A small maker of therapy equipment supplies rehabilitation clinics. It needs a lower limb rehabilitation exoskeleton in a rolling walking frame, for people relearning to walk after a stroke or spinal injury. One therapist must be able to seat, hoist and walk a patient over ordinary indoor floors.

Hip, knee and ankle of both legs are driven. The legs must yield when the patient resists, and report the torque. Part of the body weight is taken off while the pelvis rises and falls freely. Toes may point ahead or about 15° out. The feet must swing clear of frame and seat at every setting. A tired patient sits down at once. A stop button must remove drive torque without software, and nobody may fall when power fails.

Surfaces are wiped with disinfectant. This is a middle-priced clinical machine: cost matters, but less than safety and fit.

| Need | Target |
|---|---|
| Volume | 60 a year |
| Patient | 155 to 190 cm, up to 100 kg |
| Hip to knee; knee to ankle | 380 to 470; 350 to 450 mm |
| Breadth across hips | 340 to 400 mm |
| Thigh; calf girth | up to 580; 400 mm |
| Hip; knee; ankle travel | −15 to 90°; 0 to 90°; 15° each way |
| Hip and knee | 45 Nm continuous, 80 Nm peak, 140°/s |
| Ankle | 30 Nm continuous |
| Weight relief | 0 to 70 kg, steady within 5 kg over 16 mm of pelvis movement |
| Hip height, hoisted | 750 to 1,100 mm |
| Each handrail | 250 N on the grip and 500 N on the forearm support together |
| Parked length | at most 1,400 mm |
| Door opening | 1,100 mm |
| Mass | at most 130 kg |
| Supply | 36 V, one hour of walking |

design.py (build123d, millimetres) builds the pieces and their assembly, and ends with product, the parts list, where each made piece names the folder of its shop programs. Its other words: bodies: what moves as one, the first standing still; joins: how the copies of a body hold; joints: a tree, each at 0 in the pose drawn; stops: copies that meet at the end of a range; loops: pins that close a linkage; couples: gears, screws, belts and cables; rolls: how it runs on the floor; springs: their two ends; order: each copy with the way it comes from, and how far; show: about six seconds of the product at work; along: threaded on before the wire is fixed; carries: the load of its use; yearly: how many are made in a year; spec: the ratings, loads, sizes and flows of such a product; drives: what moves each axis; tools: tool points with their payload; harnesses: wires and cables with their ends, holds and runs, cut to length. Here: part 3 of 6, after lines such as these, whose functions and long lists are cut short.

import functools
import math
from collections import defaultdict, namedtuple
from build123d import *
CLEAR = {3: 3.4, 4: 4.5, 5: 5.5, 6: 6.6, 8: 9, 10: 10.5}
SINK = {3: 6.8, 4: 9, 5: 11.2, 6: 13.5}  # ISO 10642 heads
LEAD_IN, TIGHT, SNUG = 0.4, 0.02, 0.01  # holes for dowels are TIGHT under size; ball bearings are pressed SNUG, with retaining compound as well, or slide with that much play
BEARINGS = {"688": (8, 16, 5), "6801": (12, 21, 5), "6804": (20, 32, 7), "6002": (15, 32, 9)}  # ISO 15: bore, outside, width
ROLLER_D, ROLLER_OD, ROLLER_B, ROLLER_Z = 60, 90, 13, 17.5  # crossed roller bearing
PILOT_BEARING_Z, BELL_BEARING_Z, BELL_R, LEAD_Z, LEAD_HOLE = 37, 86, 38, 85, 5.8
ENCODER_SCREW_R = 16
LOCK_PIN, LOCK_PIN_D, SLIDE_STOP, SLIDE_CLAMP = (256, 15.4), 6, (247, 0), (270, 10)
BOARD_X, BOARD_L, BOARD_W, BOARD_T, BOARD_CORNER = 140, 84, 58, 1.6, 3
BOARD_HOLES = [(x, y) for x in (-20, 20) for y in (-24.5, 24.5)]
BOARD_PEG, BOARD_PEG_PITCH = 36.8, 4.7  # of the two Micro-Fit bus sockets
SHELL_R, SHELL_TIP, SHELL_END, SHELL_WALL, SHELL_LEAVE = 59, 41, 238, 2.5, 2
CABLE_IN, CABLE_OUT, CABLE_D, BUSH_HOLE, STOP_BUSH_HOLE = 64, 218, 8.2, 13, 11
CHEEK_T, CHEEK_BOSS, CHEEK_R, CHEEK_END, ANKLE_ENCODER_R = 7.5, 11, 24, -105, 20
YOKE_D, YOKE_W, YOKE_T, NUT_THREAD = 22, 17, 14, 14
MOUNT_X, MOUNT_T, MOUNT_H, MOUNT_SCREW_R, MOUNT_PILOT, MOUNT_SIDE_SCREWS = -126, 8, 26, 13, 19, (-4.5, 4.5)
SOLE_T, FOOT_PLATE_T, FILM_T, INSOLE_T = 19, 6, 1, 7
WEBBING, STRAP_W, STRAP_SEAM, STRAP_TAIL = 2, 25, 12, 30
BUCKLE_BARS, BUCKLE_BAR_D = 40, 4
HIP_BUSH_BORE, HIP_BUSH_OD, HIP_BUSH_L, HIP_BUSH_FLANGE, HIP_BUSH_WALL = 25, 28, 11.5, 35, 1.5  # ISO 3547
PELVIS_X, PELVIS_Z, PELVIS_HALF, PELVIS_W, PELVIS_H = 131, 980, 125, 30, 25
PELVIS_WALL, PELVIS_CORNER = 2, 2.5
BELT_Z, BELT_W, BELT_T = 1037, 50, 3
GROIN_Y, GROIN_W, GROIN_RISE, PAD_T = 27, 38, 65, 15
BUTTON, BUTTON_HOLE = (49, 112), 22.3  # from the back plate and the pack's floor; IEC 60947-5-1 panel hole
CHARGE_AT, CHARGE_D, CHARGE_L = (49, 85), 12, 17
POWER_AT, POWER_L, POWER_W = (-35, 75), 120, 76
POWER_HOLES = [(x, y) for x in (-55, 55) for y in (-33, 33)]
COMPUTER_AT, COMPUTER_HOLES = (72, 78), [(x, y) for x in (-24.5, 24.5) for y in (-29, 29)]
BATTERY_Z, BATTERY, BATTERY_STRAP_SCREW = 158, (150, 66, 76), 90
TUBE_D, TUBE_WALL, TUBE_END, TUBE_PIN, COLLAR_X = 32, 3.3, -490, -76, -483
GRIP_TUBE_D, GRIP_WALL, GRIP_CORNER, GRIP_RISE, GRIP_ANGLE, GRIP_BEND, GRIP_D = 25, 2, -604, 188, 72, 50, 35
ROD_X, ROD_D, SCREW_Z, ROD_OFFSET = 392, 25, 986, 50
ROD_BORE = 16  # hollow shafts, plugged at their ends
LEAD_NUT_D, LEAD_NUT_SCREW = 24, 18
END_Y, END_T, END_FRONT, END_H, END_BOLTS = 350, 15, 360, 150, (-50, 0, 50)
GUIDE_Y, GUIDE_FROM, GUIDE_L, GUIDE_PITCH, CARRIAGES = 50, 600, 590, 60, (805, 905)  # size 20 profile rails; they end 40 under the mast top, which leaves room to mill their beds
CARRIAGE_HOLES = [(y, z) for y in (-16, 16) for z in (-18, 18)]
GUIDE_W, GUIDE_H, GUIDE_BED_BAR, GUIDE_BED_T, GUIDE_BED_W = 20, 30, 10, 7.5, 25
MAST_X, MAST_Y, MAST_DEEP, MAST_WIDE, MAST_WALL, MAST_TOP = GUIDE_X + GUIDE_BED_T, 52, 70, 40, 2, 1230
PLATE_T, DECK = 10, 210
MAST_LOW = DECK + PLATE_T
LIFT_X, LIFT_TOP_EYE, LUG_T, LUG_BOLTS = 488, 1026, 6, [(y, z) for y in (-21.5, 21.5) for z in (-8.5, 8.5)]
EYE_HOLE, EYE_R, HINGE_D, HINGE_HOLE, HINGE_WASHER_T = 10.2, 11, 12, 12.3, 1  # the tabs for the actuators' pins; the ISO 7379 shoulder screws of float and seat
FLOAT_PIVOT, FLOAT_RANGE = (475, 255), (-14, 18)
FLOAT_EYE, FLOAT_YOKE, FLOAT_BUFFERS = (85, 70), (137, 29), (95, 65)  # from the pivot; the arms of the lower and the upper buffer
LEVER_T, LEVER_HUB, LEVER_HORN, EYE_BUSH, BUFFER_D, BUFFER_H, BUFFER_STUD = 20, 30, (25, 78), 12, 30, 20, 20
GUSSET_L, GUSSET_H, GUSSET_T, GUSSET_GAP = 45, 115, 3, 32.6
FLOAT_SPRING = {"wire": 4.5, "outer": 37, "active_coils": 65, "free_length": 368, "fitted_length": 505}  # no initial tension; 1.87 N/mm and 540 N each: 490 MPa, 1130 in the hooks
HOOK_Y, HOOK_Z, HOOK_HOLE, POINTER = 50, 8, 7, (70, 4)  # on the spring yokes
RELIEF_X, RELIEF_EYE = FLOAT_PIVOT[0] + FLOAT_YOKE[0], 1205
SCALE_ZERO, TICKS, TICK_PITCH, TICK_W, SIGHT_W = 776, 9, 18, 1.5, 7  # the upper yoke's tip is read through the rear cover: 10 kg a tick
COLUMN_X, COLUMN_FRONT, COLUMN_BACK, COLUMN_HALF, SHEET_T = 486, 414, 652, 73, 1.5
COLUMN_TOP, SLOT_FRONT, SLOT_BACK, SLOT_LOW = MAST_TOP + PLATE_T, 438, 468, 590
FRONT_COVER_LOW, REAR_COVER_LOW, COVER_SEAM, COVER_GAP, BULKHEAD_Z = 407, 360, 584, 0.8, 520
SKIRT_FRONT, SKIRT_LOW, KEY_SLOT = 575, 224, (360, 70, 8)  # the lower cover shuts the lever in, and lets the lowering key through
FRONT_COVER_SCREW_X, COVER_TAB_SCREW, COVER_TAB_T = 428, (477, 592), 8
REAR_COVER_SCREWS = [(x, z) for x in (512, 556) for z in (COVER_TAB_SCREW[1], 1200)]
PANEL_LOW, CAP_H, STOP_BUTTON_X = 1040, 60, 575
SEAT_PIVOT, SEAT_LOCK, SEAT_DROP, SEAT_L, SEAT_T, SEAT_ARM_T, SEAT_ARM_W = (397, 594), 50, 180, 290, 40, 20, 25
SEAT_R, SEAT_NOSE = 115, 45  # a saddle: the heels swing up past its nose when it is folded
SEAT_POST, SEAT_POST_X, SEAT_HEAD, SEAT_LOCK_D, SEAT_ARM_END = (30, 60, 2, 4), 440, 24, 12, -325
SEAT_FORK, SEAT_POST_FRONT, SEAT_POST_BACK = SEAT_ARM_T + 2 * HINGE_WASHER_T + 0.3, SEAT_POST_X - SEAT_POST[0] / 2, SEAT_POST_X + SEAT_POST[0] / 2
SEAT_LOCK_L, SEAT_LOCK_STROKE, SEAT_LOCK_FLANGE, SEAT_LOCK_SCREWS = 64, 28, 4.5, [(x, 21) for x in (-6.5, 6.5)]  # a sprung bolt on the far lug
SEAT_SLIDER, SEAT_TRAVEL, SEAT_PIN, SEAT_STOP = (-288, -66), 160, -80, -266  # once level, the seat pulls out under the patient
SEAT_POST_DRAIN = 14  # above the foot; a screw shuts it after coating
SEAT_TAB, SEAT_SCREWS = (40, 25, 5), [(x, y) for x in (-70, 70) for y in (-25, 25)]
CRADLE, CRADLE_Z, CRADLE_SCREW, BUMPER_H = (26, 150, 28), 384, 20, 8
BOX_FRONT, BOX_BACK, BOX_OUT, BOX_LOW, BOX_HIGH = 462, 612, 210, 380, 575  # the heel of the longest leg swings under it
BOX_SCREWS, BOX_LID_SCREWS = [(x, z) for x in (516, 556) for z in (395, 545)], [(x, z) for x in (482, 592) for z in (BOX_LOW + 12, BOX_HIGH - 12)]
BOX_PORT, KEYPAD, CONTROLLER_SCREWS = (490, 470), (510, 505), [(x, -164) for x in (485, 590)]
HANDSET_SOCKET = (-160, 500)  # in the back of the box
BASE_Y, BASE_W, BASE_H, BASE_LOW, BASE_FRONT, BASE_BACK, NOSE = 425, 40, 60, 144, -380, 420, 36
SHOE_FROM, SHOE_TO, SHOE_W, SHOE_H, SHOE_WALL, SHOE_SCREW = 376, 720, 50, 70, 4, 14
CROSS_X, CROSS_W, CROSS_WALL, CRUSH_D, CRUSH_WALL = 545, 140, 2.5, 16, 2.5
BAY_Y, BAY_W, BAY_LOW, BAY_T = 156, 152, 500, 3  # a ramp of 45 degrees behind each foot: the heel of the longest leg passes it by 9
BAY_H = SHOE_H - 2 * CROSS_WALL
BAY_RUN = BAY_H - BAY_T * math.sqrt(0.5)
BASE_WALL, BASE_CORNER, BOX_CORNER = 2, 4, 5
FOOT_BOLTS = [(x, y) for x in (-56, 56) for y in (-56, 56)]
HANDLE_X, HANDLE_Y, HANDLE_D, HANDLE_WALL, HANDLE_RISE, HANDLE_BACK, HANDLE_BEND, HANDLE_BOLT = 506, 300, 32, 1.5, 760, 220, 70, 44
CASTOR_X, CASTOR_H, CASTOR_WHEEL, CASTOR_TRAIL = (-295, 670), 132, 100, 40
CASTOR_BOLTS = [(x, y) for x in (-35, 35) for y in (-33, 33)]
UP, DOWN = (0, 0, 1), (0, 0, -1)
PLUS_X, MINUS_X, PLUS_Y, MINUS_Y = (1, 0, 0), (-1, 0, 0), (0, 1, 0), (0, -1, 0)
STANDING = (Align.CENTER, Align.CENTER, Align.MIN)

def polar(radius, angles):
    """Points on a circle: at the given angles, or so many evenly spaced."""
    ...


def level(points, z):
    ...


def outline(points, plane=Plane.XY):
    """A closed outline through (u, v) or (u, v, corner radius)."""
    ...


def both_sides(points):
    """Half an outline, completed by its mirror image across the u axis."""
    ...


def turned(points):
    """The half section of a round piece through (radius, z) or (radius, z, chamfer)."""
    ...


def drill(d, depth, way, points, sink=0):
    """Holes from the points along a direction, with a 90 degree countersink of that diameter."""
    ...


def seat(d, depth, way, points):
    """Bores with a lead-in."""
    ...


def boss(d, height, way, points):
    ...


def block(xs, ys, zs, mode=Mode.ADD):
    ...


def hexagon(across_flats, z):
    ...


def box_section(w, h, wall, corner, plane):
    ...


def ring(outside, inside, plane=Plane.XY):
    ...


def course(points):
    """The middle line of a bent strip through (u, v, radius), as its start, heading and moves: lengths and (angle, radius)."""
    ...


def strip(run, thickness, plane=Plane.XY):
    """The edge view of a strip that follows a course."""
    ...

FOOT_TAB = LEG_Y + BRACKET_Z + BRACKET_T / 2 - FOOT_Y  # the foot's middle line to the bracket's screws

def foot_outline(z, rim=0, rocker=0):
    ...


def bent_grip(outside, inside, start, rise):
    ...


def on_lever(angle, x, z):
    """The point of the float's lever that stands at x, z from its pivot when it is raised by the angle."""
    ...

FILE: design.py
def buffer_seats():
    """At the ends of the float, one buffer lies flat on the mast foot and the other on the seat post."""
    ends = [Plane((FLOAT_BUFFERS[0], 0, MAST_LOW + BUFFER_H - FLOAT_PIVOT[1]), z_dir=DOWN), Plane((SEAT_POST_BACK + BUFFER_H - FLOAT_PIVOT[0], 0, FLOAT_BUFFERS[1]), z_dir=MINUS_X)]
    return [Location((0, 0, 0), (0, angle, 0)) * plane.location for angle, plane in zip(FLOAT_RANGE, ends)]


def make_float_lever():
    (low, high), (x, z), (wide, tall), flank = FLOAT_RANGE, FLOAT_EYE, LEVER_HORN, math.radians(40)
    hub, tail, peak = LEVER_HUB / 2, FLOAT_YOKE[0] - LUG_T / 2, z + EYE_R / math.cos(flank)
    heel = tail * math.tan(math.radians(-low)) - hub / math.cos(math.radians(low))
    with BuildPart() as lever:
        with BuildSketch(Plane.XZ) as side_view:
            add(outline([(0, 0), on_lever(low, 0, -hub), (tail, heel), (tail, peak - (tail - x) * math.tan(flank)), (x, peak, EYE_R), (x - 28, peak - 28 * math.tan(flank), 10),
                         (*on_lever(high, wide, tall), 10), on_lever(high, 0, tall)]))
            Circle(hub)
            fillet(side_view.vertices().sort_by_distance((*on_lever(high, 0, hub), 0))[0], 8)
        extrude(amount=LEVER_T / 2, both=True)
        boss(LEVER_HUB, LEVER_HUB, PLUS_Y, [(0, -hub, 0)])
        for side in (1, -1):
            drill(36, LEVER_T, (0, side, 0), [(x, side * LUG_T / 2, z)])  # a tab is left for the actuator's eye
            seat(HINGE_D + 2, hub, (0, -side, 0), [(0, side * hub, 0)])
        drill(EYE_BUSH, LUG_T, PLUS_Y, [(x, -LUG_T / 2, z)])
        drill(10, 24, MINUS_X, [(tail, 0, FLOAT_YOKE[1])])
        with Locations(*buffer_seats()):
            drill(8, BUFFER_STUD + 4, DOWN, [(0, 0, 0)])
    return lever.part


def make_spring_yoke():  # the springs' hooks go through its ears
    half = [(14, -EYE_R, 20), (HOOK_Y + 10, -2), POINTER, (HOOK_Y + 12, HOOK_Z + 1)]
    ears = [(side * HOOK_Y, HOOK_Z) for side in (1, -1)]
    with BuildPart() as yoke:
        with BuildSketch(Plane.YZ):
            add(outline([*half, *[(-p[0], *p[1:]) for p in reversed(half)]]))
            with Locations(*ears):
                Circle(9)
            Circle(EYE_HOLE / 2, mode=Mode.SUBTRACT)
        extrude(amount=LUG_T / 2, both=True)
        for face in (1, -1):
            drill(HOOK_HOLE, LUG_T / 2, (-face, 0, 0), [(face * LUG_T / 2, *ear) for ear in ears], sink=HOOK_HOLE + 3)
    return yoke.part


def make_float_spring():
    with BuildPart() as spring:
        extrude(ring(FLOAT_SPRING["outer"], FLOAT_SPRING["outer"] - FLOAT_SPRING["wire"]), amount=FLOAT_SPRING["fitted_length"])
    return spring.part


def make_relief_lug():
    top, front = MAST_TOP - RELIEF_EYE, MAST_WINDOW[1] + 4 - RELIEF_X
    with BuildPart() as lug:
        extrude(outline([(front, top), (front, top - 8), (-35, -EYE_R, 20), (EYE_R, -EYE_R, EYE_R), (EYE_R, top, 20)], Plane.XZ), amount=LUG_T / 2, both=True)
        drill(EYE_HOLE, LUG_T, PLUS_Y, [(0, -LUG_T / 2, 0)])
    return lug.part


def make_seat_gusset():  # the pair carries the float's pivot, and shuts its upper buffer in
    with BuildPart() as gusset:
        extrude(outline([(0, 0), (GUSSET_L, 0), (GUSSET_L, 32, 15), (BUFFER_H, 66, 30), (BUFFER_H, GUSSET_H, 6), (0, GUSSET_H)], Plane.XZ), amount=GUSSET_T / 2, both=True)
        drill(HINGE_HOLE, GUSSET_T, PLUS_Y, [(FLOAT_PIVOT[0] - SEAT_POST_BACK, -GUSSET_T / 2, FLOAT_PIVOT[1] - MAST_LOW)])
    return gusset.part


def post_vents(origin):
    with BuildSketch() as vents:
        with Locations(*[(MAST_X + MAST_DEEP / 2 - origin, side * MAST_Y) for side in (1, -1)]):
            RectangleRounded(MAST_DEEP - 20, MAST_WIDE - 20, 6)
    return vents.sketch

def make_mast_foot():
    half, tongue = CROSS_W / 2, SEAT_POST_FRONT - 5 - CROSS_X
    with BuildPart() as foot:
        extrude(outline(both_sides([(tongue, 36, 6), (-half, 36, 8), (-half, 76, 6), (half, 76, 6)])), amount=PLATE_T, dir=UP)
        drill(CLEAR[10], PLATE_T, UP, level(FOOT_BOLTS, 0))
        with BuildSketch():
            with Locations((-17, 0)):
                RectangleRounded(44, 48, 10)
            add(post_vents(CROSS_X))
        extrude(amount=PLATE_T, mode=Mode.SUBTRACT)
        drill(12, PLATE_T, UP, [(SEAT_POST_X - CROSS_X, 0, 0)])  # the seat post's vent
    return foot.part


GUIDE_HOLES = [GUIDE_FROM + GUIDE_L % GUIDE_PITCH / 2 + k * GUIDE_PITCH for k in range(GUIDE_L // GUIDE_PITCH + 1)]


def make_guide_bed():  # both are milled and tapped on the welded mast, and masked; the rail lies against the shoulder
    with BuildPart() as bed:
        block((GUIDE_BED_T - GUIDE_BED_BAR, GUIDE_BED_T), (-GUIDE_BED_W / 2, GUIDE_BED_W / 2), (-GUIDE_L / 2, GUIDE_L / 2))
        block((-GUIDE_BED_BAR, 0), (-GUIDE_W / 2, GUIDE_BED_W), (-GUIDE_L / 2, GUIDE_L / 2), Mode.SUBTRACT)
        drill(5, GUIDE_BED_T, PLUS_X, [(0, 0, z - GUIDE_FROM - GUIDE_L / 2) for z in GUIDE_HOLES])
    return bed.part


def mast_post(side):
    with BuildPart() as post:
        extrude(box_section(MAST_DEEP, MAST_WIDE, MAST_WALL, BASE_CORNER, Plane.XY), amount=MAST_TOP - MAST_LOW)
        drill(6, 4, (0, -side, 0), [(x - MAST_X - MAST_DEEP / 2, side * MAST_WIDE / 2, z - MAST_LOW) for x, z in REAR_COVER_SCREWS + BOX_SCREWS])  # for M4 rivet nuts
        drill(CLEAR[6], 4, PLUS_X, [(-MAST_DEEP / 2, side * (GUIDE_Y - MAST_Y), z - MAST_LOW) for z in GUIDE_HOLES])  # room for the tap behind the bed
    return post.part


def make_mast_post_right():
    return mast_post(1)


def make_mast_post_left():
    return mast_post(-1)


CAP_SCREWS = [(542, y) for y in (-20, 20)] + [(487, y) for y in (-50, 50)]
MAST_WINDOW, MAST_WINDOW_W = (434, 530), 66  # the head of the cross beam rises through it, and the stop button's lead comes down


def column_plate(back):
    front = COLUMN_FRONT + SHEET_T - COLUMN_X
    with BuildPart() as plate:
        extrude(outline(both_sides([(front + 0.5, COLUMN_HALF, 4), (back - COLUMN_X, COLUMN_HALF)])), amount=PLATE_T, dir=UP)
        for side in (1, -1):
            drill(4, 11, (0, -side, 0), [(FRONT_COVER_SCREW_X - COLUMN_X, side * COLUMN_HALF, PLATE_T / 2)])
    return plate.part


def make_mast_top():
    with BuildPart() as plate:
        add(column_plate(MAST_X + MAST_DEEP))
        drill(4, PLATE_T, UP, [(x - COLUMN_X, y, 0) for x, y in CAP_SCREWS])
        with BuildSketch():
            with Locations((sum(MAST_WINDOW) / 2 - COLUMN_X, 0)):
                RectangleRounded(MAST_WINDOW[1] - MAST_WINDOW[0], MAST_WINDOW_W, 6)
            add(post_vents(COLUMN_X))
        extrude(amount=PLATE_T, mode=Mode.SUBTRACT)
    return plate.part


def make_bulkhead():
    with BuildPart() as plate:
        add(column_plate(MAST_X))
        with BuildSketch():
            with Locations((MAST_X + 15 - COLUMN_X, 0)):  # the lift's actuator leans into it
                Circle(23)
        extrude(amount=PLATE_T, mode=Mode.SUBTRACT)
    return plate.part


def channel_course(web, lips, bevel=0):
    half, radius = COLUMN_HALF + SHEET_T / 2, 1.5 * SHEET_T
    corners = [(web - bevel, -half, radius)] + [(web, bevel - half, radius)] * bool(bevel)
    return course(both_sides([(lips, -half), *corners]))


FRONT_COVER = channel_course(SHEET_T / 2, SLOT_BACK - 1 - COLUMN_FRONT)
REAR_COVER = channel_course(-SHEET_T / 2, SLOT_BACK - COLUMN_BACK, bevel=7)  # bevelled, so that the deep channel clears the brake's punch


def make_front_cover():
    height, outside = COLUMN_TOP - FRONT_COVER_LOW, COLUMN_HALF + SHEET_T
    with BuildPart() as cover:
        extrude(strip(FRONT_COVER, SHEET_T), amount=height, dir=UP)
        block((SLOT_FRONT - COLUMN_FRONT, 60), (-outside, outside), (SLOT_LOW - FRONT_COVER_LOW, height), Mode.SUBTRACT)
        block((0, SHEET_T), (-22, 22), (BULKHEAD_Z + 4 - FRONT_COVER_LOW, SEAT_PIVOT[1] + SEAT_HEAD + 3 - FRONT_COVER_LOW), Mode.SUBTRACT)  # the seat's lugs
        drill(CLEAR[4], 2 * outside, PLUS_Y, [(FRONT_COVER_SCREW_X - COLUMN_FRONT, -outside, z + PLATE_T / 2 - FRONT_COVER_LOW) for z in (BULKHEAD_Z, MAST_TOP)])
    return cover.part


def cable_window(x, y, z):
    with BuildSketch(Plane.XZ.offset(-y)) as sketch:
        with Locations((x, z)):
            RectangleRounded(26, 60, 8)
    return sketch.sketch


def rear_cover(low, high, screws):
    outside = COLUMN_HALF + SHEET_T
    with BuildPart() as cover:
        extrude(strip(REAR_COVER, SHEET_T), amount=high - low, dir=UP)
        drill(CLEAR[4], 2 * outside, PLUS_Y, [(x - COLUMN_BACK, -outside, z - low) for x, z in screws])
    return cover.part


def make_rear_cover():
    span = (TICKS - 1) * TICK_PITCH
    with BuildPart() as cover:
        add(rear_cover(COVER_SEAM, COLUMN_TOP, [*REAR_COVER_SCREWS, COVER_TAB_SCREW]))
        with BuildSketch(Plane.XZ.offset(COLUMN_HALF)):  # the scale of the relief
            with Locations((RELIEF_X - COLUMN_BACK, SCALE_ZERO + span / 2 - COVER_SEAM)):
                SlotOverall(span + 30, SIGHT_W, rotation=90)
                with GridLocations(0, TICK_PITCH, 1, TICKS):
                    Rectangle(SIGHT_W + 8, TICK_W)
        extrude(amount=SHEET_T, mode=Mode.SUBTRACT)
    return cover.part


def make_lower_cover():
    outside = COLUMN_HALF + SHEET_T
    with BuildPart() as cover:
        add(rear_cover(SKIRT_LOW, COVER_SEAM - COVER_GAP, BOX_SCREWS))
        block((SLOT_BACK - COLUMN_BACK, SKIRT_FRONT - COLUMN_BACK), (-outside, outside), (0, REAR_COVER_LOW - SKIRT_LOW), Mode.SUBTRACT)
        extrude(cable_window(BOX_PORT[0] - COLUMN_BACK, -outside, BOX_PORT[1] - SKIRT_LOW), amount=SHEET_T, both=True, mode=Mode.SUBTRACT)
        with BuildSketch(Plane.YZ):
            with Locations((0, KEY_SLOT[0] - SKIRT_LOW)):
                SlotOverall(*KEY_SLOT[1:], rotation=90)
        extrude(amount=-SHEET_T, mode=Mode.SUBTRACT)
    return cover.part


def make_cover_tab():  # it backs the covers' seam
    with BuildPart() as tab:
        block((-8, MAST_X - COVER_TAB_SCREW[0]), (-COVER_TAB_T / 2, COVER_TAB_T / 2), (-14, 6))
        drill(4, COVER_TAB_T, PLUS_Y, [(0, -COVER_TAB_T / 2, 0)])
    return tab.part


def make_green_panel():
    with BuildPart() as panel:
        with BuildSketch(Plane.YZ):
            RectangleRounded(2 * COLUMN_HALF - 2, COLUMN_TOP - PANEL_LOW, 3, align=(Align.CENTER, Align.MIN))
        extrude(amount=2)
    return panel.part


CAP_PORT = (540, 24)  # the stop cable leaves on the far side


def cap_body(wall):
    front, back = COLUMN_FRONT - 2 - COLUMN_X + wall, COLUMN_BACK + 2 - COLUMN_X - wall
    with BuildPart() as body:
        extrude(outline([(front, 0), (back, 0), (back, CAP_H - wall, 14 - wall), (front, CAP_H - wall, 48 - wall)], Plane.XZ), amount=COLUMN_HALF + SHELL_WALL - wall, both=True)
        ends = body.faces().sort_by(Axis.Y)
        fillet([e for e in ends[0].edges() + ends[-1].edges() if e.center().Z > 1], 8 - wall)
    return body.part


def make_column_cap():
    screws = [(x - COLUMN_X, y, 0) for x, y in CAP_SCREWS]
    with BuildPart() as cap:
        add(cap_body(0))
        with BuildSketch(Plane.XY.offset(30)):  # raised ledge for the therapist's tablet
            with Locations((-4, 0)):
                RectangleRounded(80, 130, 8)
        extrude(amount=CAP_H - 18)
        fillet(cap.edges().group_by(Axis.Z)[-1], 4)
        add(cap_body(SHELL_WALL), mode=Mode.SUBTRACT)
        block((-40, 32), (-61, 61), (30, CAP_H + 9), Mode.SUBTRACT)
        boss(13, CAP_H - 1, UP, screws[:2])
        boss(13, CAP_H + 10, UP, screws[2:])
        drill(CLEAR[4], 4, UP, screws)
        drill(8.5, CAP_H + 20, UP, [(x, y, 4) for x, y, _ in screws])
        drill(BUTTON_HOLE, SHELL_WALL, DOWN, [(STOP_BUTTON_X - COLUMN_X, 0, CAP_H)])
        drill(STOP_BUSH_HOLE, SHELL_WALL, PLUS_Y, [(STOP_BUTTON_X - COLUMN_X, COLUMN_HALF, CAP_PORT[1])])
    return cap.part


def make_seat_post():
    with BuildPart() as post:
        extrude(box_section(*SEAT_POST, Plane.XY), amount=BULKHEAD_Z - MAST_LOW)
        drill(6, 4, PLUS_X, [(-SEAT_POST[0] / 2, side * CRADLE_SCREW, CRADLE_Z - MAST_LOW) for side in (1, -1)])  # for M4 rivet nuts
        drill(6, 4, PLUS_Y, [(0, -SEAT_POST[1] / 2, SEAT_POST_DRAIN)])
    return post.part


CRADLE_FLOOR = SEAT_PIVOT[0] + PELVIS_W / 2 + BUMPER_H - SEAT_POST_FRONT


def make_seat_cradle():
    """The folded seat's slider lands on a rubber bumper in its notch."""
    deep, wide, high = CRADLE
    screws = [(0, side * CRADLE_SCREW, 0) for side in (1, -1)]
    with BuildPart() as cradle:
        block((-deep, 0), (-wide / 2, wide / 2), (-high / 2, high / 2))
        fillet(cradle.edges(), 2)
        block((-deep, CRADLE_FLOOR), (-15, 15), (-high, high), Mode.SUBTRACT)
        drill(CLEAR[4], deep, MINUS_X, screws)
        drill(9.5, 1, MINUS_X, screws)
        drill(8, deep - 6, PLUS_X, [(-deep, y, z) for _, y, z in screws])
    return cradle.part


SEAT_HEEL = SEAT_PIVOT[1] - BULKHEAD_Z - PLATE_T  # the bulkhead stops it when the seat is level, with the lock's holes in line


def make_seat_lug():  # it runs back over the bulkhead, almost to the mast posts
    front, back = -16, MAST_X - 12 - SEAT_PIVOT[0]
    with BuildPart() as lug:
        extrude(outline([(back, -SEAT_HEEL), (back, 10 - SEAT_HEEL, 6), (30, SEAT_HEAD, 6), (front, SEAT_HEAD, 4), (front, -12, 20), (front + 4, -SEAT_HEEL, 10)], Plane.XZ), amount=LUG_T / 2, both=True)
        drill(HINGE_HOLE, LUG_T, PLUS_Y, [(0, -LUG_T / 2, 0)])
        drill(SEAT_LOCK_D + 0.3, LUG_T, PLUS_Y, [(0, -LUG_T / 2, -SEAT_LOCK)])
    return lug.part


def make_lock_lug():
    with BuildPart() as lug:
        add(make_seat_lug())
        drill(5, LUG_T, PLUS_Y, [(x, -LUG_T / 2, z - SEAT_LOCK) for x, z in SEAT_LOCK_SCREWS])
    return lug.part


def make_seat_arm():
    """The lock's bolt rides on its quadrant, and springs through it when the seat is level or folded; unlocked, the seat does not stay up.
    If 100 kg drop on the front edge with twice their weight: 400 MPa in the arm, and 19 kN and 510 MPa in the hardened bolt and pivot."""
    half, side, end, rim = SEAT_ARM_W / 2, SEAT_ARM_T / 2, SEAT_ARM_END, SEAT_HEEL - 1
    with BuildPart() as arm:
        with BuildSketch(Plane.XZ) as side_view:
            Circle(rim)
            Rectangle(rim, rim, align=(Align.MIN, Align.MAX), mode=Mode.INTERSECT)
            add(outline([(-half, SEAT_HEAD, 6), (-half, end, 3), (half, end, 3), (half, 0), (rim, 0), (SEAT_HEEL, SEAT_HEAD / 2), (SEAT_HEEL, SEAT_HEAD, 1)]))
            fillet(side_view.vertices().sort_by_distance((half, -rim, 0))[0], 4)
        extrude(amount=side, both=True)
        drill(HINGE_D + 0.2, SEAT_ARM_T, MINUS_Y, [(0, side, 0)])
        drill(SEAT_LOCK_D + 0.2, SEAT_ARM_T, MINUS_Y, [(0, side, -SEAT_LOCK), (SEAT_LOCK, side, 0)], sink=SEAT_LOCK_D + 2.5)
        drill(LOCK_PIN_D + 0.2, SEAT_ARM_T, MINUS_Y, [(0, side, SEAT_PIN), (0, side, SEAT_PIN - SEAT_TRAVEL)])
        drill(4, 12, MINUS_Y, [(0, side, SEAT_STOP)])
    return arm.part


def make_seat_slider():  # in the pelvic beam's section
    with BuildPart() as tube:
        extrude(box_section(PELVIS_W, PELVIS_H, PELVIS_WALL, PELVIS_CORNER, Plane.XY.offset(SEAT_SLIDER[0])), amount=SEAT_SLIDER[1] - SEAT_SLIDER[0])
        drill(LOCK_PIN_D + 0.2, PELVIS_H, MINUS_Y, [(0, PELVIS_H / 2, SEAT_PIN)])
        with BuildSketch(Plane.XZ):  # the stop screw's head runs here
            with Locations((0, SEAT_STOP + SEAT_TRAVEL / 2)):
                SlotOverall(SEAT_TRAVEL + 7, 9, rotation=90)
        extrude(amount=-PELVIS_H, mode=Mode.SUBTRACT)
    return tube.part


SEAT_PLATE_T = 5


def make_seat_tab():
    with BuildPart() as tab:
        Box(*SEAT_TAB, align=STANDING)
        drill(5, SEAT_TAB[2], UP, [(0, 0, 0)])
    return tab.part


def saddle(z, inset):
    flank = 90 + math.degrees(math.asin((SEAT_R - SEAT_NOSE) / (SEAT_L - SEAT_R - SEAT_NOSE)))
    with BuildSketch(Plane.XY.offset(z)) as sketch:
        with BuildLine():
            rear = CenterArc((SEAT_L / 2 - SEAT_R, 0), SEAT_R - inset, -flank, 2 * flank)
            nose = CenterArc((SEAT_NOSE - SEAT_L / 2, 0), SEAT_NOSE - inset, flank, 360 - 2 * flank)
            Line(rear @ 1, nose @ 0)
            Line(nose @ 1, rear @ 0)
        make_face()
    return sketch.sketch


def make_seat_plate():
    with BuildPart() as plate:
        extrude(saddle(0, 8), amount=SEAT_PLATE_T, dir=UP)
        drill(CLEAR[5], SEAT_PLATE_T, DOWN, level(SEAT_SCREWS, SEAT_PLATE_T), sink=SINK[5])
    return plate.part


def make_seat_cushion():
    with BuildPart() as cushion:
        loft([saddle(0, 0), saddle(SEAT_T, 3)], ruled=True)
        fillet(cushion.edges().group_by(Axis.Z)[-1], 28)
    return cushion.part


BOX_DEEP, BOX_H, BOX_L = BOX_OUT - COLUMN_HALF - SHEET_T, BOX_HIGH - BOX_LOW, BOX_BACK - BOX_FRONT
BOX_TRAY = course([(1.5 * SHEET_T - BOX_DEEP, 20), *[(y, z, 1.5 * SHEET_T) for y, z in (
    (1.5 * SHEET_T - BOX_DEEP, SHEET_T / 2), (-SHEET_T / 2, SHEET_T / 2), (-SHEET_T / 2, BOX_H - SHEET_T / 2), (1.5 * SHEET_T - BOX_DEEP, BOX_H - SHEET_T / 2))], (1.5 * SHEET_T - BOX_DEEP, BOX_H - 20)])
BOX_LID = course([(SHEET_T / 2, -0.5), (SHEET_T / 2, SHEET_T / 2 - BOX_DEEP, 1.5 * SHEET_T), (BOX_L - SHEET_T / 2, SHEET_T / 2 - BOX_DEEP, 1.5 * SHEET_T), (BOX_L - SHEET_T / 2, -0.5)])


def make_box_tray():
    with BuildPart() as tray:
        extrude(strip(BOX_TRAY, SHEET_T, Plane.YZ.offset(2 * SHEET_T)), amount=BOX_L - 4 * SHEET_T, dir=PLUS_X)
        drill(CLEAR[4], SHEET_T, MINUS_Y, [(x - BOX_FRONT, 0, z - BOX_LOW) for x, z in BOX_SCREWS])
        drill(4.2, 2 * SHEET_T, PLUS_Y, [(x - BOX_FRONT, -BOX_DEEP, z - BOX_LOW) for x, z in BOX_LID_SCREWS])  # for M3 clinch nuts
        drill(CLEAR[4], SHEET_T, UP, [(x - BOX_FRONT, y + COLUMN_HALF + SHEET_T, 0) for x, y in CONTROLLER_SCREWS])
        extrude(cable_window(BOX_PORT[0] - BOX_FRONT, 0, BOX_PORT[1] - BOX_LOW), amount=SHEET_T, both=True, mode=Mode.SUBTRACT)
    return tray.part


def make_box_lid():
    with BuildPart() as lid:
        extrude(strip(BOX_LID, SHEET_T), amount=BOX_H, dir=UP)
        drill(CLEAR[3], SHEET_T, PLUS_Y, [(x - BOX_FRONT, -BOX_DEEP, z - BOX_LOW) for x, z in BOX_LID_SCREWS])
        with BuildSketch(Plane.XZ.offset(BOX_DEEP)):
            with Locations((KEYPAD[0] - BOX_FRONT, KEYPAD[1] - BOX_LOW)):
                RectangleRounded(46, 72, 4)
        extrude(amount=-SHEET_T, mode=Mode.SUBTRACT)
        drill(18, SHEET_T, MINUS_X, [(BOX_L, HANDSET_SOCKET[0] + COLUMN_HALF + SHEET_T, HANDSET_SOCKET[1] - BOX_LOW)])
    return lid.part


# ======== Base

def make_base_rail():
    with BuildPart() as rail:
        extrude(box_section(BASE_W, BASE_H, BASE_WALL, BASE_CORNER, Plane.YZ), amount=BASE_BACK - BASE_FRONT - NOSE)
    return rail.part


def make_rail_nose():
    with BuildPart() as nose:
        extrude(outline([(0, -BASE_H / 2), (0, BASE_H / 2), (-NOSE, BASE_H / 2, NOSE - 1), (-NOSE, -BASE_H / 2, 4.5)], Plane.XZ), amount=BASE_W / 2, both=True)
        sides = nose.faces().sort_by(Axis.Y)
        fillet([e for e in sides[0].edges() + sides[-1].edges() if e.center().X < -0.1], 4)
        with BuildSketch(Plane.YZ):
            RectangleRounded(BASE_W - 2 * BASE_WALL - 0.5, BASE_H - 2 * BASE_WALL - 0.5, 2)
        extrude(amount=20)
        chamfer(nose.edges().group_by(Axis.X)[-1], 1)
        extrude(outline([(20, -24), (20, 24), (4 - NOSE, 24, 30), (4 - NOSE, -24, 3)], Plane.XZ), amount=14, both=True, mode=Mode.SUBTRACT)
    return nose.part


def make_rail_sleeve():
    with BuildPart() as sleeve:
        extrude(box_section(SHOE_W, SHOE_H, SHOE_WALL, BOX_CORNER, Plane.YZ), amount=SHOE_TO - SHOE_FROM)
        drill(6, SHOE_WALL, DOWN, [(SHOE_SCREW, 0, SHOE_H / 2)])  # a set screw holds the rail down on the sleeve's floor
    return sleeve.part


MAST_BOLTS = [(CROSS_X + x, y) for x, y in FOOT_BOLTS]
HANDLE_BOLTS = [(HANDLE_X, side * HANDLE_Y + y) for side in (1, -1) for y in (-HANDLE_BOLT, HANDLE_BOLT)]
BAY_BACKS = (BAY_LOW - CROSS_X, BAY_LOW + math.floor(BAY_RUN) - CROSS_X)  # of the notches in the lower and the upper wall


def make_cross_member():
    bolts = [(x - CROSS_X, y) for x, y in MAST_BOLTS + HANDLE_BOLTS]
    with BuildPart() as member:
        extrude(box_section(CROSS_W, SHOE_H, CROSS_WALL, BOX_CORNER, Plane.XZ), amount=BASE_Y - SHOE_W / 2, both=True)
        drill(CLEAR[10], CROSS_WALL, DOWN, level(bolts, SHOE_H / 2))
        drill(CRUSH_D + 0.25, CROSS_WALL, UP, level(bolts, -SHOE_H / 2))
        for y in (-BAY_Y, BAY_Y):
            for back, face in zip(BAY_BACKS, (-1, 1)):
                block((-CROSS_W / 2, back), (y - BAY_W / 2, y + BAY_W / 2), (0, face * SHOE_H / 2), Mode.SUBTRACT)
    return member.part


def make_heel_plate():
    with BuildPart() as plate:
        block((0, BAY_RUN * math.sqrt(2)), (-BAY_W / 2, BAY_W / 2), (0, BAY_T))
    return plate.part


def make_bay_cheek():
    front, (low, high) = CROSS_WALL - CROSS_W / 2, BAY_BACKS
    with BuildPart() as cheek:
        extrude(outline([(front, -BAY_H / 2, 3), (low + 9, -BAY_H / 2), (high + 9, BAY_H / 2), (front, BAY_H / 2, 3)], Plane.XZ), amount=BAY_T / 2, both=True)
    return cheek.part


def make_crush_tube():
    with BuildPart() as tube:
        extrude(ring(CRUSH_D, CRUSH_D - 2 * CRUSH_WALL), amount=SHOE_H - CROSS_WALL)
    return tube.part


def castor_pad(thickness):
    with BuildPart() as pad:
        with BuildSketch():
            RectangleRounded(90, 84, 6)
            RectangleRounded(66, 28, 8, mode=Mode.SUBTRACT)
        extrude(amount=thickness)
        drill(6, thickness, UP, level(CASTOR_BOLTS, 0))
    return pad.part


def make_front_castor_pad():
    return castor_pad(BASE_LOW - CASTOR_H)


def make_rear_castor_pad():
    return castor_pad(DECK - SHOE_H - CASTOR_H)


def make_push_handle():
    with BuildPart() as handle:
        with BuildLine() as path:
            near = [(0, -HANDLE_Y, 0), (0, -HANDLE_Y, HANDLE_RISE), (HANDLE_BACK / 2, -HANDLE_Y, HANDLE_RISE)]
            far = [(x, -y, z) for x, y, z in reversed(near)]
            FilletPolyline(*near, radius=HANDLE_BEND)
            FilletPolyline(near[-1], (HANDLE_BACK, -HANDLE_Y, HANDLE_RISE), (HANDLE_BACK, HANDLE_Y, HANDLE_RISE), far[0], radius=HANDLE_BEND)
            FilletPolyline(*far, radius=HANDLE_BEND)
        sweep(ring(HANDLE_D, HANDLE_D - 2 * HANDLE_WALL, Plane(origin=near[0])), path.wire())
    return handle.part


def make_handle_flange():
    with BuildPart() as flange:
        with BuildSketch():
            RectangleRounded(58, 124, 6)
        extrude(amount=PLATE_T)
        drill(CLEAR[10], PLATE_T, UP, [(0, y, 0) for y in (-HANDLE_BOLT, HANDLE_BOLT)])
        drill(HANDLE_D - 8, PLATE_T, UP, [(0, 0, 0)])  # the tube's vent
    return flange.part


# ======== Circuit boards

def bare_board(length, width, holes):
    with BuildPart() as board:
        with BuildSketch():
            RectangleRounded(length, width, BOARD_CORNER)
        extrude(amount=BOARD_T)
        drill(3.2, BOARD_T, UP, level(holes, 0))
    return board.part


def make_drive_board():
    with BuildPart() as board:
        add(bare_board(BOARD_L, BOARD_W, BOARD_HOLES))
        drill(3, BOARD_T, UP, [(end * BOARD_PEG, side * BOARD_PEG_PITCH / 2, 0) for end in (1, -1) for side in (1, -1)])
    return board.part


def make_power_board():
    return bare_board(POWER_L, POWER_W, POWER_HOLES)

# ======== Bought parts, drawn simply

HEADS = {"ISO4762": {3: (5.5, 3, 2.5), 4: (7, 4, 3), 5: (8.5, 5, 4), 6: (10, 6, 5), 8: (13, 8, 6), 10: (16, 10, 8)},
         "ISO7380": {3: (5.7, 1.65, 2), 4: (7.6, 2.2, 2.5), 5: (9.5, 2.75, 3), 6: (10.5, 3.3, 4), 8: (14, 4.4, 5)},
         "ISO10642": {3: (6.72, 1.86, 2), 4: (8.96, 2.48, 2.5), 5: (11.2, 3.1, 3), 6: (13.44, 3.72, 4)},
         "ISO4026": {4: (4, 0, 2), 5: (5, 0, 2.5), 6: (6, 0, 3), 8: (8, 0, 4)},
         "TAPPING": {2.9: (5.5, 2.4, 1.8)}}  # diameter, height, key


def make_screw(standard, d, length):
    head, high, key = HEADS[standard][d]
    top = {"ISO4762": [(d / 2, 0), (head / 2, 0), (head / 2, high, d / 10), (0, high)],
           "ISO7380": [(d / 2, 0), (head / 2, 0), (head / 2, 0.2 * high), (0.38 * head, 0.7 * high), (0.65 * key, high), (0, high)],
           "ISO10642": [(d / 2, -high), (head / 2, 0), (0, 0)],
           "ISO4026": [(d / 2, 0), (0, 0)],
           "TAPPING": [(d / 2, 0), (head / 2, 0), (head / 2, high, 0.9), (0, high)]}[standard]
    with BuildPart() as screw:
        revolve(turned([(0, -length), (d / 2, -length, d / 10), *top]), Axis.Z)
        extrude(hexagon(key, top[-1][1]), amount=-0.35 * d, mode=Mode.SUBTRACT)
    return screw.part


def make_plain_ring(outside, inside, height):
    with BuildPart() as part:
        extrude(ring(outside, inside), amount=height)
    return part.part


def make_dowel(d, length):
    with BuildPart() as dowel:
        revolve(turned([(0, 0), (d / 2, 0, d / 10), (d / 2, length, d / 10), (0, length)]), Axis.Z)
    return dowel.part


def make_magnet(d, height):
    with BuildPart() as magnet:
        Cylinder(d / 2, height, align=STANDING)
    return magnet.part


def make_nut(flats, d, height):
    with BuildPart() as nut:
        extrude(hexagon(flats, 0), amount=height)
        drill(d, height, UP, [(0, 0, 0)])
    return nut.part


CLEVIS_PLAY, SHOULDER_THREAD = 0.3, 16


def make_clevis_pin(eye):
    grip = eye + CLEVIS_PLAY
    with BuildPart() as pin:
        revolve(turned([(0, 4), (9, 4, 1), (9, 0), (5, 0), (5, -grip), (4, -grip), (4, -grip - 1.05), (5, -grip - 1.05), (5, -eye - 5, 1), (0, -eye - 5)]), Axis.Z)
    return pin.part


def make_shoulder_screw(length):
    with BuildPart() as screw:
        revolve(turned([(0, 8), (9, 8, 0.8), (9, 0), (HINGE_D / 2, 0), (HINGE_D / 2, -length, LEAD_IN), (5, -length), (5, -length - SHOULDER_THREAD, 1), (0, -length - SHOULDER_THREAD)]), Axis.Z)
        extrude(hexagon(6, 8), amount=-4, mode=Mode.SUBTRACT)
    return screw.part


def make_e_clip():
    with BuildPart() as clip:
        extrude(ring(16, 8), amount=1)
        block((0, 8), (-3.4, 3.4), (0, 1), Mode.SUBTRACT)
    return clip.part


def make_lock_nut():
    with BuildPart() as nut:
        add(make_nut(16, 10, 8.4))
        revolve(turned([(5, 8.4), (7.5, 8.4), (7.5, 11.4, 1.1), (5, 11.4)]), Axis.Z)
    return nut.part


def make_ball_bearing(size, which):
    bore, outside, width = BEARINGS[size]
    race = bore + 0.32 * (outside - bore)
    return make_plain_ring(race, bore, width) if which == "inner" else make_plain_ring(outside, race + 0.3, width)


def make_hip_bush():
    bore, seat_r, tip = HIP_BUSH_BORE / 2, HIP_BUSH_OD / 2, HIP_BUSH_WALL - HIP_BUSH_L
    with BuildPart() as bush:
        revolve(turned([(bore, tip), (seat_r, tip, LEAD_IN), (seat_r, 0), (HIP_BUSH_FLANGE / 2, 0), (HIP_BUSH_FLANGE / 2, HIP_BUSH_WALL), (bore, HIP_BUSH_WALL, 0.8)]), Axis.Z)
    return bush.part


def make_roller_ring(which):
    track, vee, middle = 37, 3.4, ROLLER_B / 2
    gap, far = (0.25, ROLLER_OD / 2) if which == "outer" else (0, ROLLER_D / 2)
    with BuildPart() as part:
        revolve(turned([(track + gap, 0), (far, 0, 0.6), (far, ROLLER_B, 0.6), (track + gap, ROLLER_B), (track + gap, middle + vee), (track + gap + vee, middle), (track + gap, middle - vee)]), Axis.Z)
    return part.part


def encoder(height, room, screw_r):
    with BuildPart() as part:
        with BuildSketch():
            SlotCenterToCenter(2 * screw_r, 8, rotation=90)
        extrude(amount=2)
        Cylinder(min(screw_r - 3.5, 14.5), height, align=STANDING)
        block((0, 15), (-6, 6), (height - 5, height))
        drill(20, room, UP, [(0, 0, 0)])
        drill(CLEAR[3], 2, UP, level(polar(screw_r, (90, 270)), 0))
    return part.part


def make_joint_encoder():
    return encoder(10, 4.8, ENCODER_SCREW_R)


def make_ankle_encoder():
    return encoder(5.5, 0.8, ANKLE_ENCODER_R)


SPINDLE_DRIVE_L, BALL_SCREW_L, BALL_NUT_L = 118, 78, 20


def make_spindle_drive():
    with BuildPart() as drive:
        revolve(turned([(0, -SPINDLE_DRIVE_L), (15, -SPINDLE_DRIVE_L, 1), (15, -46), (16, -46), (16, 0, 0.5), (MOUNT_PILOT / 2 - 0.02, 0), (MOUNT_PILOT / 2 - 0.02, 3), (4.05, 3), (4.05, -20), (0, -20)]), Axis.Z)
        drill(3, 6, DOWN, level(polar(MOUNT_SCREW_R, range(45, 360, 90)), 0))
    return drive.part


def make_ball_screw():
    with BuildPart() as screw:
        revolve(turned([(0, -19.9), (4, -19.9), (4, 3.1), (5, 3.1), (5, BALL_SCREW_L, 0.8), (0, BALL_SCREW_L)]), Axis.Z)
    return screw.part


def make_ball_nut():
    with BuildPart() as nut:
        revolve(turned([(5.05, -BALL_NUT_L), (9, -BALL_NUT_L, 0.5), (9, 0), (NUT_THREAD / 2, 0), (NUT_THREAD / 2, 9, 0.5), (5.05, 9)]), Axis.Z)
    return nut.part


SENSOR_TAIL, SOLE_SOCKET_H = -45, 6


def make_sole_sensor():
    with BuildPart() as film:
        extrude(foot_outline(0), amount=FILM_T)
        block((SENSOR_TAIL - 6, SENSOR_TAIL + 6), (0, FOOT_TAB + 4), (0, FILM_T))
    return film.part


def make_sole_socket():
    with BuildPart() as housing:
        Box(11, 8, SOLE_SOCKET_H, align=STANDING)
        fillet(housing.edges().filter_by(Axis.Z), 1.5)
    return housing.part


def make_lock_pin(d, length):
    with BuildPart() as pin:
        revolve(turned([(0, -length), (d / 2, -length, 0.8), (d / 2, 0), (d, 0), (d, 2), (0.8 * d, 3), (1.2 * d, 5), (1.2 * d, 7, 0.8), (d / 2, 7), (d / 2, 9, 0.5), (0, 9)]), Axis.Z)
    return pin.part


def make_seat_lock_body():
    with BuildPart() as body:
        with BuildSketch():
            with Locations((0, 8)):
                RectangleRounded(24, 40, 5)
        extrude(amount=SEAT_LOCK_FLANGE)
        boss(22, SEAT_LOCK_L, UP, [(0, 0, 0)])
        drill(SEAT_LOCK_D + 0.06, SEAT_LOCK_L, UP, [(0, 0, 0)])
        drill(CLEAR[5], SEAT_LOCK_FLANGE, UP, level(SEAT_LOCK_SCREWS, 0))
    return body.part


def make_seat_lock_pin():
    tip, knob = -SEAT_FORK - 2 * LUG_T, SEAT_LOCK_L
    with BuildPart() as pin:
        revolve(turned([(0, tip), (SEAT_LOCK_D / 2, tip, 0.8), (SEAT_LOCK_D / 2, knob), (8, knob), (8, knob + 12), (15, knob + 16), (15, knob + 23, 2), (0, knob + 23)]), Axis.Z)
    return pin.part


def make_thumb_screw(d, length, head, high):
    with BuildPart() as screw:
        revolve(turned([(0, -length), (d / 2, -length, 0.5), (d / 2, 0), (0.35 * head, 0), (0.35 * head, 0.3 * high), (head / 2, 0.4 * high), (head / 2, high, 0.15 * high), (0, high)]), Axis.Z)
    return screw.part


def make_cable_bush(bore, hole):
    half, flange = SHELL_WALL / 2, hole / 2 + 1.5
    with BuildPart() as bush:
        revolve(turned([(bore / 2, -half - 1.5), (flange, -half - 1.5), (flange, -half), (hole / 2, -half), (hole / 2, half), (flange, half), (flange, half + 1.5),
                        *([(bore / 2 + 1.2, half + 8), (bore / 2, half + 8)] if bore else [(0, half + 1.5)])]), Axis.Z)
    return bush.part


def make_lead_bush():
    with BuildPart() as bush:
        revolve(turned([(2.4, -4.2), (LEAD_HOLE / 2 - 0.02, -4.2), (LEAD_HOLE / 2 - 0.02, 0), (4, 0), (4, 1), (2.4, 1)]), Axis.Z)
    return bush.part


def make_edge_grommet():  # an angle with no outer lip: the sleeve slides over it at the shortest shank
    leg, t = 3, 0.8
    with BuildPart() as grommet:
        extrude(outline([(0, 0), (t - leg, 0), (t - leg, -t), (t, -t, 0.7), (t, leg - t, 0.7), (0, leg - t)]), amount=9, both=True)
    return grommet.part


def make_rivet_nut():  # drawn without the collar that setting folds behind the wall
    with BuildPart() as nut:
        revolve(turned([(2, -10), (3, -10, 0.4), (3, 0), (4.5, 0), (4.5, 1), (2.35, 1), (2.35, -5.5), (2, -5.5)]), Axis.Z)
    return nut.part


def make_clinch_nut():
    with BuildPart() as nut:
        revolve(turned([(1.5, -0.9), (2.1, -0.9), (2.1, 0), (3.15, 0), (3.15, 1.5), (1.5, 1.5)]), Axis.Z)
    return nut.part


STOP_CABLE_D, MOTOR_CABLE_D, CLIP_REACH, CLIP_T = 4, 5, 10, 1.2


def make_charge_socket():
    with BuildPart() as jack:  # for a 5.5 x 2.5 barrel plug, IEC 60130-10
        revolve(turned([(0, 0), (1.25, 0), (1.25, -8), (2.9, -8), (2.9, 2), (7.5, 2, 0.5), (7.5, 0), (CHARGE_D / 2, 0), (CHARGE_D / 2, -10), (5, -10), (5, -CHARGE_L), (0, -CHARGE_L)]), Axis.Z)
    return jack.part


TIE_MOUNT_H = 3.2


def make_tie_mount():
    with BuildPart() as mount:
        Box(12.5, 12.5, 1, align=STANDING)
        Box(6, 4, TIE_MOUNT_H, align=STANDING)
        block((-1.6, 1.6), (-2, 2), (1, TIE_MOUNT_H - 0.9), Mode.SUBTRACT)
    return mount.part


def make_cable_clip():
    """The screw is the origin; the cable runs along y."""
    axis = (-CLIP_REACH, -5, STOP_CABLE_D / 2 + CLIP_T)
    with BuildPart() as clip:
        block((-CLIP_REACH, 5), (-5, 5), (0, 2 * CLIP_T))
        boss(STOP_CABLE_D + 2 * CLIP_T, 10, PLUS_Y, [axis])
        drill(STOP_CABLE_D, 10, PLUS_Y, [axis])
        drill(4.4, 2 * CLIP_T, UP, [(0, 0, 0)])
    return clip.part

def make_buckle(webbing):  # both halves as one
    half, low = webbing / 2 + 0.5, -BUCKLE_BAR_D / 2 - WEBBING
    with BuildPart() as buckle:
        with BuildSketch(Plane.XY.offset(low)):
            RectangleRounded(BUCKLE_BARS + 10, webbing + 9, 3)
        extrude(amount=10)
        chamfer(buckle.edges().group_by(Axis.Z)[-1], 1.5)
        with BuildSketch(Plane.XY.offset(low + 2)):  # the prongs flex into these
            with Locations((4, half / 2), (4, -half / 2)):
                Rectangle(28, half - 6)
        extrude(amount=6, mode=Mode.SUBTRACT)
        for side in (1, -1):
            drill(14, 10, UP, [(4, side * (half + 7), low)])
            block((side * (BUCKLE_BARS / 2 + low - 0.5), side * BUCKLE_BARS), (-half, half), (low, low + 10), Mode.SUBTRACT)
            boss(BUCKLE_BAR_D, 2 * half, PLUS_Y, [(side * BUCKLE_BARS / 2, -half, 0)])
    return buckle.part


def harness_eye(webbing):  # the webbing's turn through the slot is left out
    with BuildPart() as eye:
        with BuildSketch():
            RectangleRounded(30, webbing + 10, 5)
            RectangleRounded(7, webbing + 1, 2, mode=Mode.SUBTRACT)
        extrude(amount=4)
    return eye.part


def make_harness_tongue():
    with BuildPart() as tongue:
        add(harness_eye(BELT_W))
        extrude(outline(both_sides([(15, 11), (36, 11, 6)])), amount=4, dir=UP)
        drill(10, 4, UP, [(27, 0, 0)])
    return tongue.part


def make_harness_socket():
    with BuildPart() as catch:
        add(harness_eye(GROIN_W))
        extrude(outline(both_sides([(10, 18, 4), (40, 18, 4)])), amount=10, dir=UP)
        boss(14, 1.5, UP, [(25, 0, 10)])
        block((13, 40), (-11.2, 11.2), (2.8, 7.2), Mode.SUBTRACT)
    return catch.part


def make_cam_buckle(webbing, grip):  # shut, with its lever and frame as one
    with BuildPart() as buckle:
        with BuildSketch(Plane.XY.offset(-grip)):
            RectangleRounded(46, webbing + 10, 4)
        extrude(amount=grip + 7)
        chamfer(buckle.edges().group_by(Axis.Z)[-1], 2.5)
        block((-23, 23), (-webbing / 2 - 0.5, webbing / 2 + 0.5), (-grip, 0), Mode.SUBTRACT)
        block((-7, 7), (-webbing / 2 - 5, webbing / 2 + 5), (-grip - 3, -grip))
    return buckle.part


def make_battery():
    with BuildPart() as battery:
        Box(*BATTERY, align=STANDING)
        fillet(battery.edges(), 4)
    return battery.part


def make_computer():
    with BuildPart() as computer:
        with BuildSketch():
            RectangleRounded(56, 85, 3)
        extrude(amount=BOARD_T)
        block((-18, 18), (-20, 20), (0, 5))
        with Locations((0, 0, 5)):
            with GridLocations(5.6, 0, 7, 1):
                Box(2, 40, 10, align=STANDING)  # heat sink
        block((-20, 20), (-42.5, -26), (0, 15))  # network and USB sockets
        block((-9, 9), (29.5, 35.5), (0, 8.6))  # supply and CAN
        drill(3.2, BOARD_T, UP, level(COMPUTER_HOLES, 0))
    return computer.part


def make_stop_button():  # head and body as one
    with BuildPart() as button:
        revolve(turned([(0, -30), (10, -30), (10, -13), (11, -13), (11, 0), (14.75, 0), (14.75, 11, 1), (9, 11), (9, 20), (20, 22), (20, 39, 6), (0, 39)]), Axis.Z)
    return button.part


def make_foam_grip():
    return bent_grip(GRIP_D, GRIP_TUBE_D, TUBE_END - 2, GRIP_RISE - 3)


def make_grip_plug():  # drawn without the ribs that grip the tube
    with BuildPart() as plug:
        revolve(turned([(0, -14), (GRIP_TUBE_D / 2 - 1.95, -14, 1), (GRIP_TUBE_D / 2 - 1.95, 0), (14.5, 0), (14.5, 6, 1.5), (0, 6)]), Axis.Z)
    return plug.part


def make_tube_plug():  # likewise
    with BuildPart() as plug:
        with BuildSketch(Plane.YZ):
            RectangleRounded(SHOE_W, SHOE_H, 5)
        extrude(amount=4)
        extrude(box_section(SHOE_W - 2 * SHOE_WALL + 0.08, SHOE_H - 2 * SHOE_WALL + 0.08, 2, 3, Plane.YZ), amount=-14)
    return plug.part


WHEEL_SEAT, WHEEL_SET = END_Y + END_T + 1, 7


def make_lead_screw():
    """Right hand toward +z, left hand toward -z, where the handwheel sits on a flat."""
    with BuildPart() as screw:
        revolve(turned([(0, -WHEEL_SEAT - 18), (5.98, -WHEEL_SEAT - 18, 0.5), (5.98, 1.3 - END_Y), (8, 1.3 - END_Y), (8, END_Y - 1.3), (5.98, END_Y - 1.3), (5.98, END_Y + END_T, 0.5), (0, END_Y + END_T)]), Axis.Z)
        block((5, 8), (-6, 6), (-WHEEL_SEAT - 18, -WHEEL_SEAT), Mode.SUBTRACT)
    return screw.part


def make_lead_nut():
    with BuildPart() as nut:
        revolve(turned([(8.05, -30), (LEAD_NUT_D / 2, -30, 0.5), (LEAD_NUT_D / 2, 0), (24, 0), (24, 6), (8.05, 6)]), Axis.Z)
        drill(CLEAR[5], 6, UP, level(polar(LEAD_NUT_SCREW, 2), 0))
    return nut.part


def make_flanged_bush():
    with BuildPart() as bush:
        revolve(turned([(6.02, -END_T), (7.025, -END_T), (7.025, 0), (10, 0), (10, 1), (6.02, 1)]), Axis.Z)
    return bush.part


def make_handwheel():
    with BuildPart() as wheel:
        revolve(turned([(6, 0), (15, 0), (17, 24, 2), (6, 24)]), Axis.Z)
        with Locations((0, 0, 19)):
            Torus(44, 6.5)
            with PolarLocations(29, 3, start_angle=90):
                Box(30, 11, 6)
        boss(12, 34, UP, level(polar(44, [210]), 22))
        drill(5, 18, PLUS_X, [(0, 0, WHEEL_SET)])
    return wheel.part


def make_hub_cap():
    with BuildPart() as cap:
        revolve(turned([(0, -5), (6.02, -5, 0.5), (6.02, 0), (10, 0), (10, 1.5, 0.8), (0, 1.5)]), Axis.Z)
    return cap.part


def make_rod_plug():  # bonded, as the raw bore is no seat for a press fit
    with BuildPart() as plug:
        revolve(turned([(0, -8), (ROD_BORE / 2 - 0.1, -8, 0.8), (ROD_BORE / 2 - 0.1, 0), (ROD_D / 2 - 0.5, 0), (ROD_D / 2 - 0.5, 0.8, 0.5), (0, 0.8)]), Axis.Z)
    return plug.part


def make_guide_rail():
    with BuildPart() as rail:
        extrude(outline(both_sides([(0, 10), (-7, 10), (-9.5, 7.3), (-12, 7.3), (-14.5, 10), (-17.5, 10)])), amount=GUIDE_L, dir=UP)
        holes = [(-17.5, 0, z - GUIDE_FROM) for z in GUIDE_HOLES]
        drill(6, 17.5, PLUS_X, holes)
        drill(9.5, 8.5, PLUS_X, holes)
    return rail.part


def make_guide_carriage():
    with BuildPart() as carriage:
        extrude(outline(both_sides([(-30, 22), (-4.6, 22), (-4.6, 10.05), (-7.1, 10.05), (-9.6, 7.35), (-11.9, 7.35), (-14.4, 10.05), (-17.6, 10.05)])), amount=38.75, both=True)
        drill(5, 6, PLUS_X, [(-30, y, z) for y, z in CARRIAGE_HOLES])
    return carriage.part


CONTROLLER_BACK = -130


def make_lift_controller():
    """Drawn from the control box's front lower corner; its keypad shows through the lid."""
    x, z = KEYPAD[0] - BOX_FRONT, KEYPAD[1] - BOX_LOW
    with BuildPart() as unit:
        block((8, BOX_L - 6), (6 - BOX_OUT, CONTROLLER_BACK), (SHEET_T, BOX_H - 32))
        fillet(unit.edges().filter_by(Axis.Z), 5)
        with BuildSketch(Plane.XZ.offset(BOX_OUT - 6)):
            with Locations((x, z)):
                RectangleRounded(44, 70, 4)
        extrude(amount=12)
        boss(16, 2, MINUS_Y, [(x, -BOX_OUT - 6, z + side * 16) for side in (1, -1)])  # up and down
        drill(6, 9, PLUS_Y, [(x + 14, -BOX_OUT - 6, z)])  # its charger's socket
        drill(4, 8, UP, [(sx - BOX_FRONT, y, SHEET_T) for sx, y in CONTROLLER_SCREWS])
    return unit.part


HANDSET_Y, HANDSET_X, HANDSET_L = -160, 28, 150


def make_lift_handset():
    """Its hook clips over the push handle, whose axis is y."""
    with BuildPart() as handset:
        block((HANDLE_D / 2, 2 * HANDSET_X - HANDLE_D / 2), (-24, 24), (-HANDSET_L, 6))
        fillet(handset.edges(), 6)
        extrude(strip(((HANDLE_D / 2 + 1.5, 0), 90, [(197, HANDLE_D / 2 + 1.5)]), 3, Plane.XZ), amount=10, both=True)
        boss(18, 1.5, PLUS_X, [(2 * HANDSET_X - HANDLE_D / 2, 0, z) for z in (-20, -45, -80, -105)])  # up and down, more and less relief
    return handset.part


def make_bumper():
    with BuildPart() as bumper:
        revolve(turned([(0, 0), (10, 0), (8, BUMPER_H, 1), (0, BUMPER_H)]), Axis.Z)
    return bumper.part


def make_float_buffer():
    with BuildPart() as buffer:
        revolve(turned([(0, -BUFFER_STUD), (4, -BUFFER_STUD, 0.8), (4, 0), (BUFFER_D / 2, 0), (BUFFER_D / 2, BUFFER_H, 1.5), (0, BUFFER_H)]), Axis.Z)
    return buffer.part


AXLE = (CASTOR_TRAIL, CASTOR_WHEEL / 2 - CASTOR_H)  # from the middle of the castor's plate


def make_castor_plate():
    with BuildPart() as plate:
        with BuildSketch():
            RectangleRounded(88, 82, 8)
        extrude(amount=-4)
        revolve(turned([(0, -4), (25, -4), (25, -16), (8, -16), (8, -40), (0, -40)]), Axis.Z)
        drill(CLEAR[6], 4, DOWN, level(CASTOR_BOLTS, 0))
    return plate.part


def make_castor_fork():
    with BuildPart() as fork:
        revolve(turned([(0, -16.1), (25, -16.1), (25, -58), (12, -84), (0, -84)]), Axis.Z)
        extrude(outline([(0, -22), (46, -30, 10), (74, -58, 10), (62, -100, 14), (10, -100, 14), (0, -80)], Plane.XZ), amount=13, both=True)
        for side in (1, -1):
            drill(CASTOR_WHEEL + 4, 20, (0, side, 0), [(AXLE[0], side * 13, AXLE[1])])
        drill(16.1, 24.1, DOWN, [(0, 0, -16)])
        drill(10.1, 30, PLUS_Y, [(AXLE[0], -15, AXLE[1])])
    return fork.part


def make_castor_wheel():
    rim = CASTOR_WHEEL / 2 - 5
    with BuildPart() as wheels:
        revolve(turned(both_sides([(0, 35), (14, 35), (16, 34), (rim, 33, 1), (rim, 26), (rim + 2, 26), (rim + 2, 20), (rim, 20), (rim, 13.2), (5, 13.2)])), Axis.Z)
    return wheels.part


def make_castor_tyre():
    rim = CASTOR_WHEEL / 2 - 5
    with BuildPart() as tyre:
        revolve(outline(both_sides([(rim + 2, 3), (rim, 3), (rim, 9), (CASTOR_WHEEL / 2, 9, 4)]), Plane.XZ), Axis.Z)
    return tyre.part


def pedal(points):  # drawn released, and without its pivot
    with BuildPart() as part:
        extrude(outline([(55, -39), (69, -53), *points], Plane.XZ), amount=6, both=True)
    return part.part


def make_brake_pedal():
    return pedal([(76, -58), (92, -80, 3), (114, -72, 6), (116, -54, 2), (90, -58, 4), (68, -38, 4), (63, -14, 2), (56, -16, 2)])


def make_steering_pedal():
    return pedal([(75, -57), (88, -88, 2), (112, -92, 2), (112, -86, 2), (94, -80, 3), (79, -50, 3), (88, -30, 2), (81, -26, 2), (70, -42, 2)])


def make_insert(d, length):
    with BuildPart() as insert:
        extrude(ring(d + 1, d), amount=-length)
    return insert.part


# ======== Catalogue units

STRAIN_WAVE_CUP_OD = 85  # circular spline outer diameter, h7
STRAIN_WAVE_CUP_W = 10  # circular spline width
STRAIN_WAVE_CUP_PCD = 75  # its bolt circle
STRAIN_WAVE_CUP_N = 12  # its screws, class 12.9; some makers drill 16 from size 17 up
STRAIN_WAVE_CUP_HOLE = 4.5  # its screw holes
STRAIN_WAVE_CUP_L = 37  # length over all
STRAIN_WAVE_CUP_PD = 63.5  # pitch diameter of the teeth
STRAIN_WAVE_CUP_BOSS = 40  # output boss diameter
STRAIN_WAVE_CUP_BORE = 20  # output boss bore, H7
STRAIN_WAVE_CUP_BPCD = 30  # output bolt circle
STRAIN_WAVE_CUP_BN = 8  # output screws
STRAIN_WAVE_CUP_BHOLE = 4.5  # output screw holes
STRAIN_WAVE_CUP_P = 5.2  # how far the input hub stands above the circular spline
STRAIN_WAVE_CUP_HUB = 25.1  # input hub diameter
STRAIN_WAVE_CUP_SHAFT = 11  # motor shaft bore, H7
STRAIN_WAVE_CUP_KEY = 4  # keyway width; 0: held by set screws alone
STRAIN_WAVE_CUP_KH = 1.8  # keyway depth in the hub
STRAIN_WAVE_CUP_SET = 4  # set screws in the hub, two at 90 degrees


def make_strain_wave_cup_circular_spline():
    with BuildPart() as ring:
        Cylinder(STRAIN_WAVE_CUP_OD / 2, STRAIN_WAVE_CUP_W, align=(Align.CENTER, Align.CENTER, Align.MIN))
        chamfer(ring.edges().filter_by(GeomType.CIRCLE), 0.01 * STRAIN_WAVE_CUP_OD)
        Hole(0.501 * STRAIN_WAVE_CUP_PD)  # the fine teeth (0.2 to 1 mm high) are drawn as smooth faces
        with PolarLocations(STRAIN_WAVE_CUP_PCD / 2, STRAIN_WAVE_CUP_N):
            Hole(STRAIN_WAVE_CUP_HOLE / 2)
    return ring.part
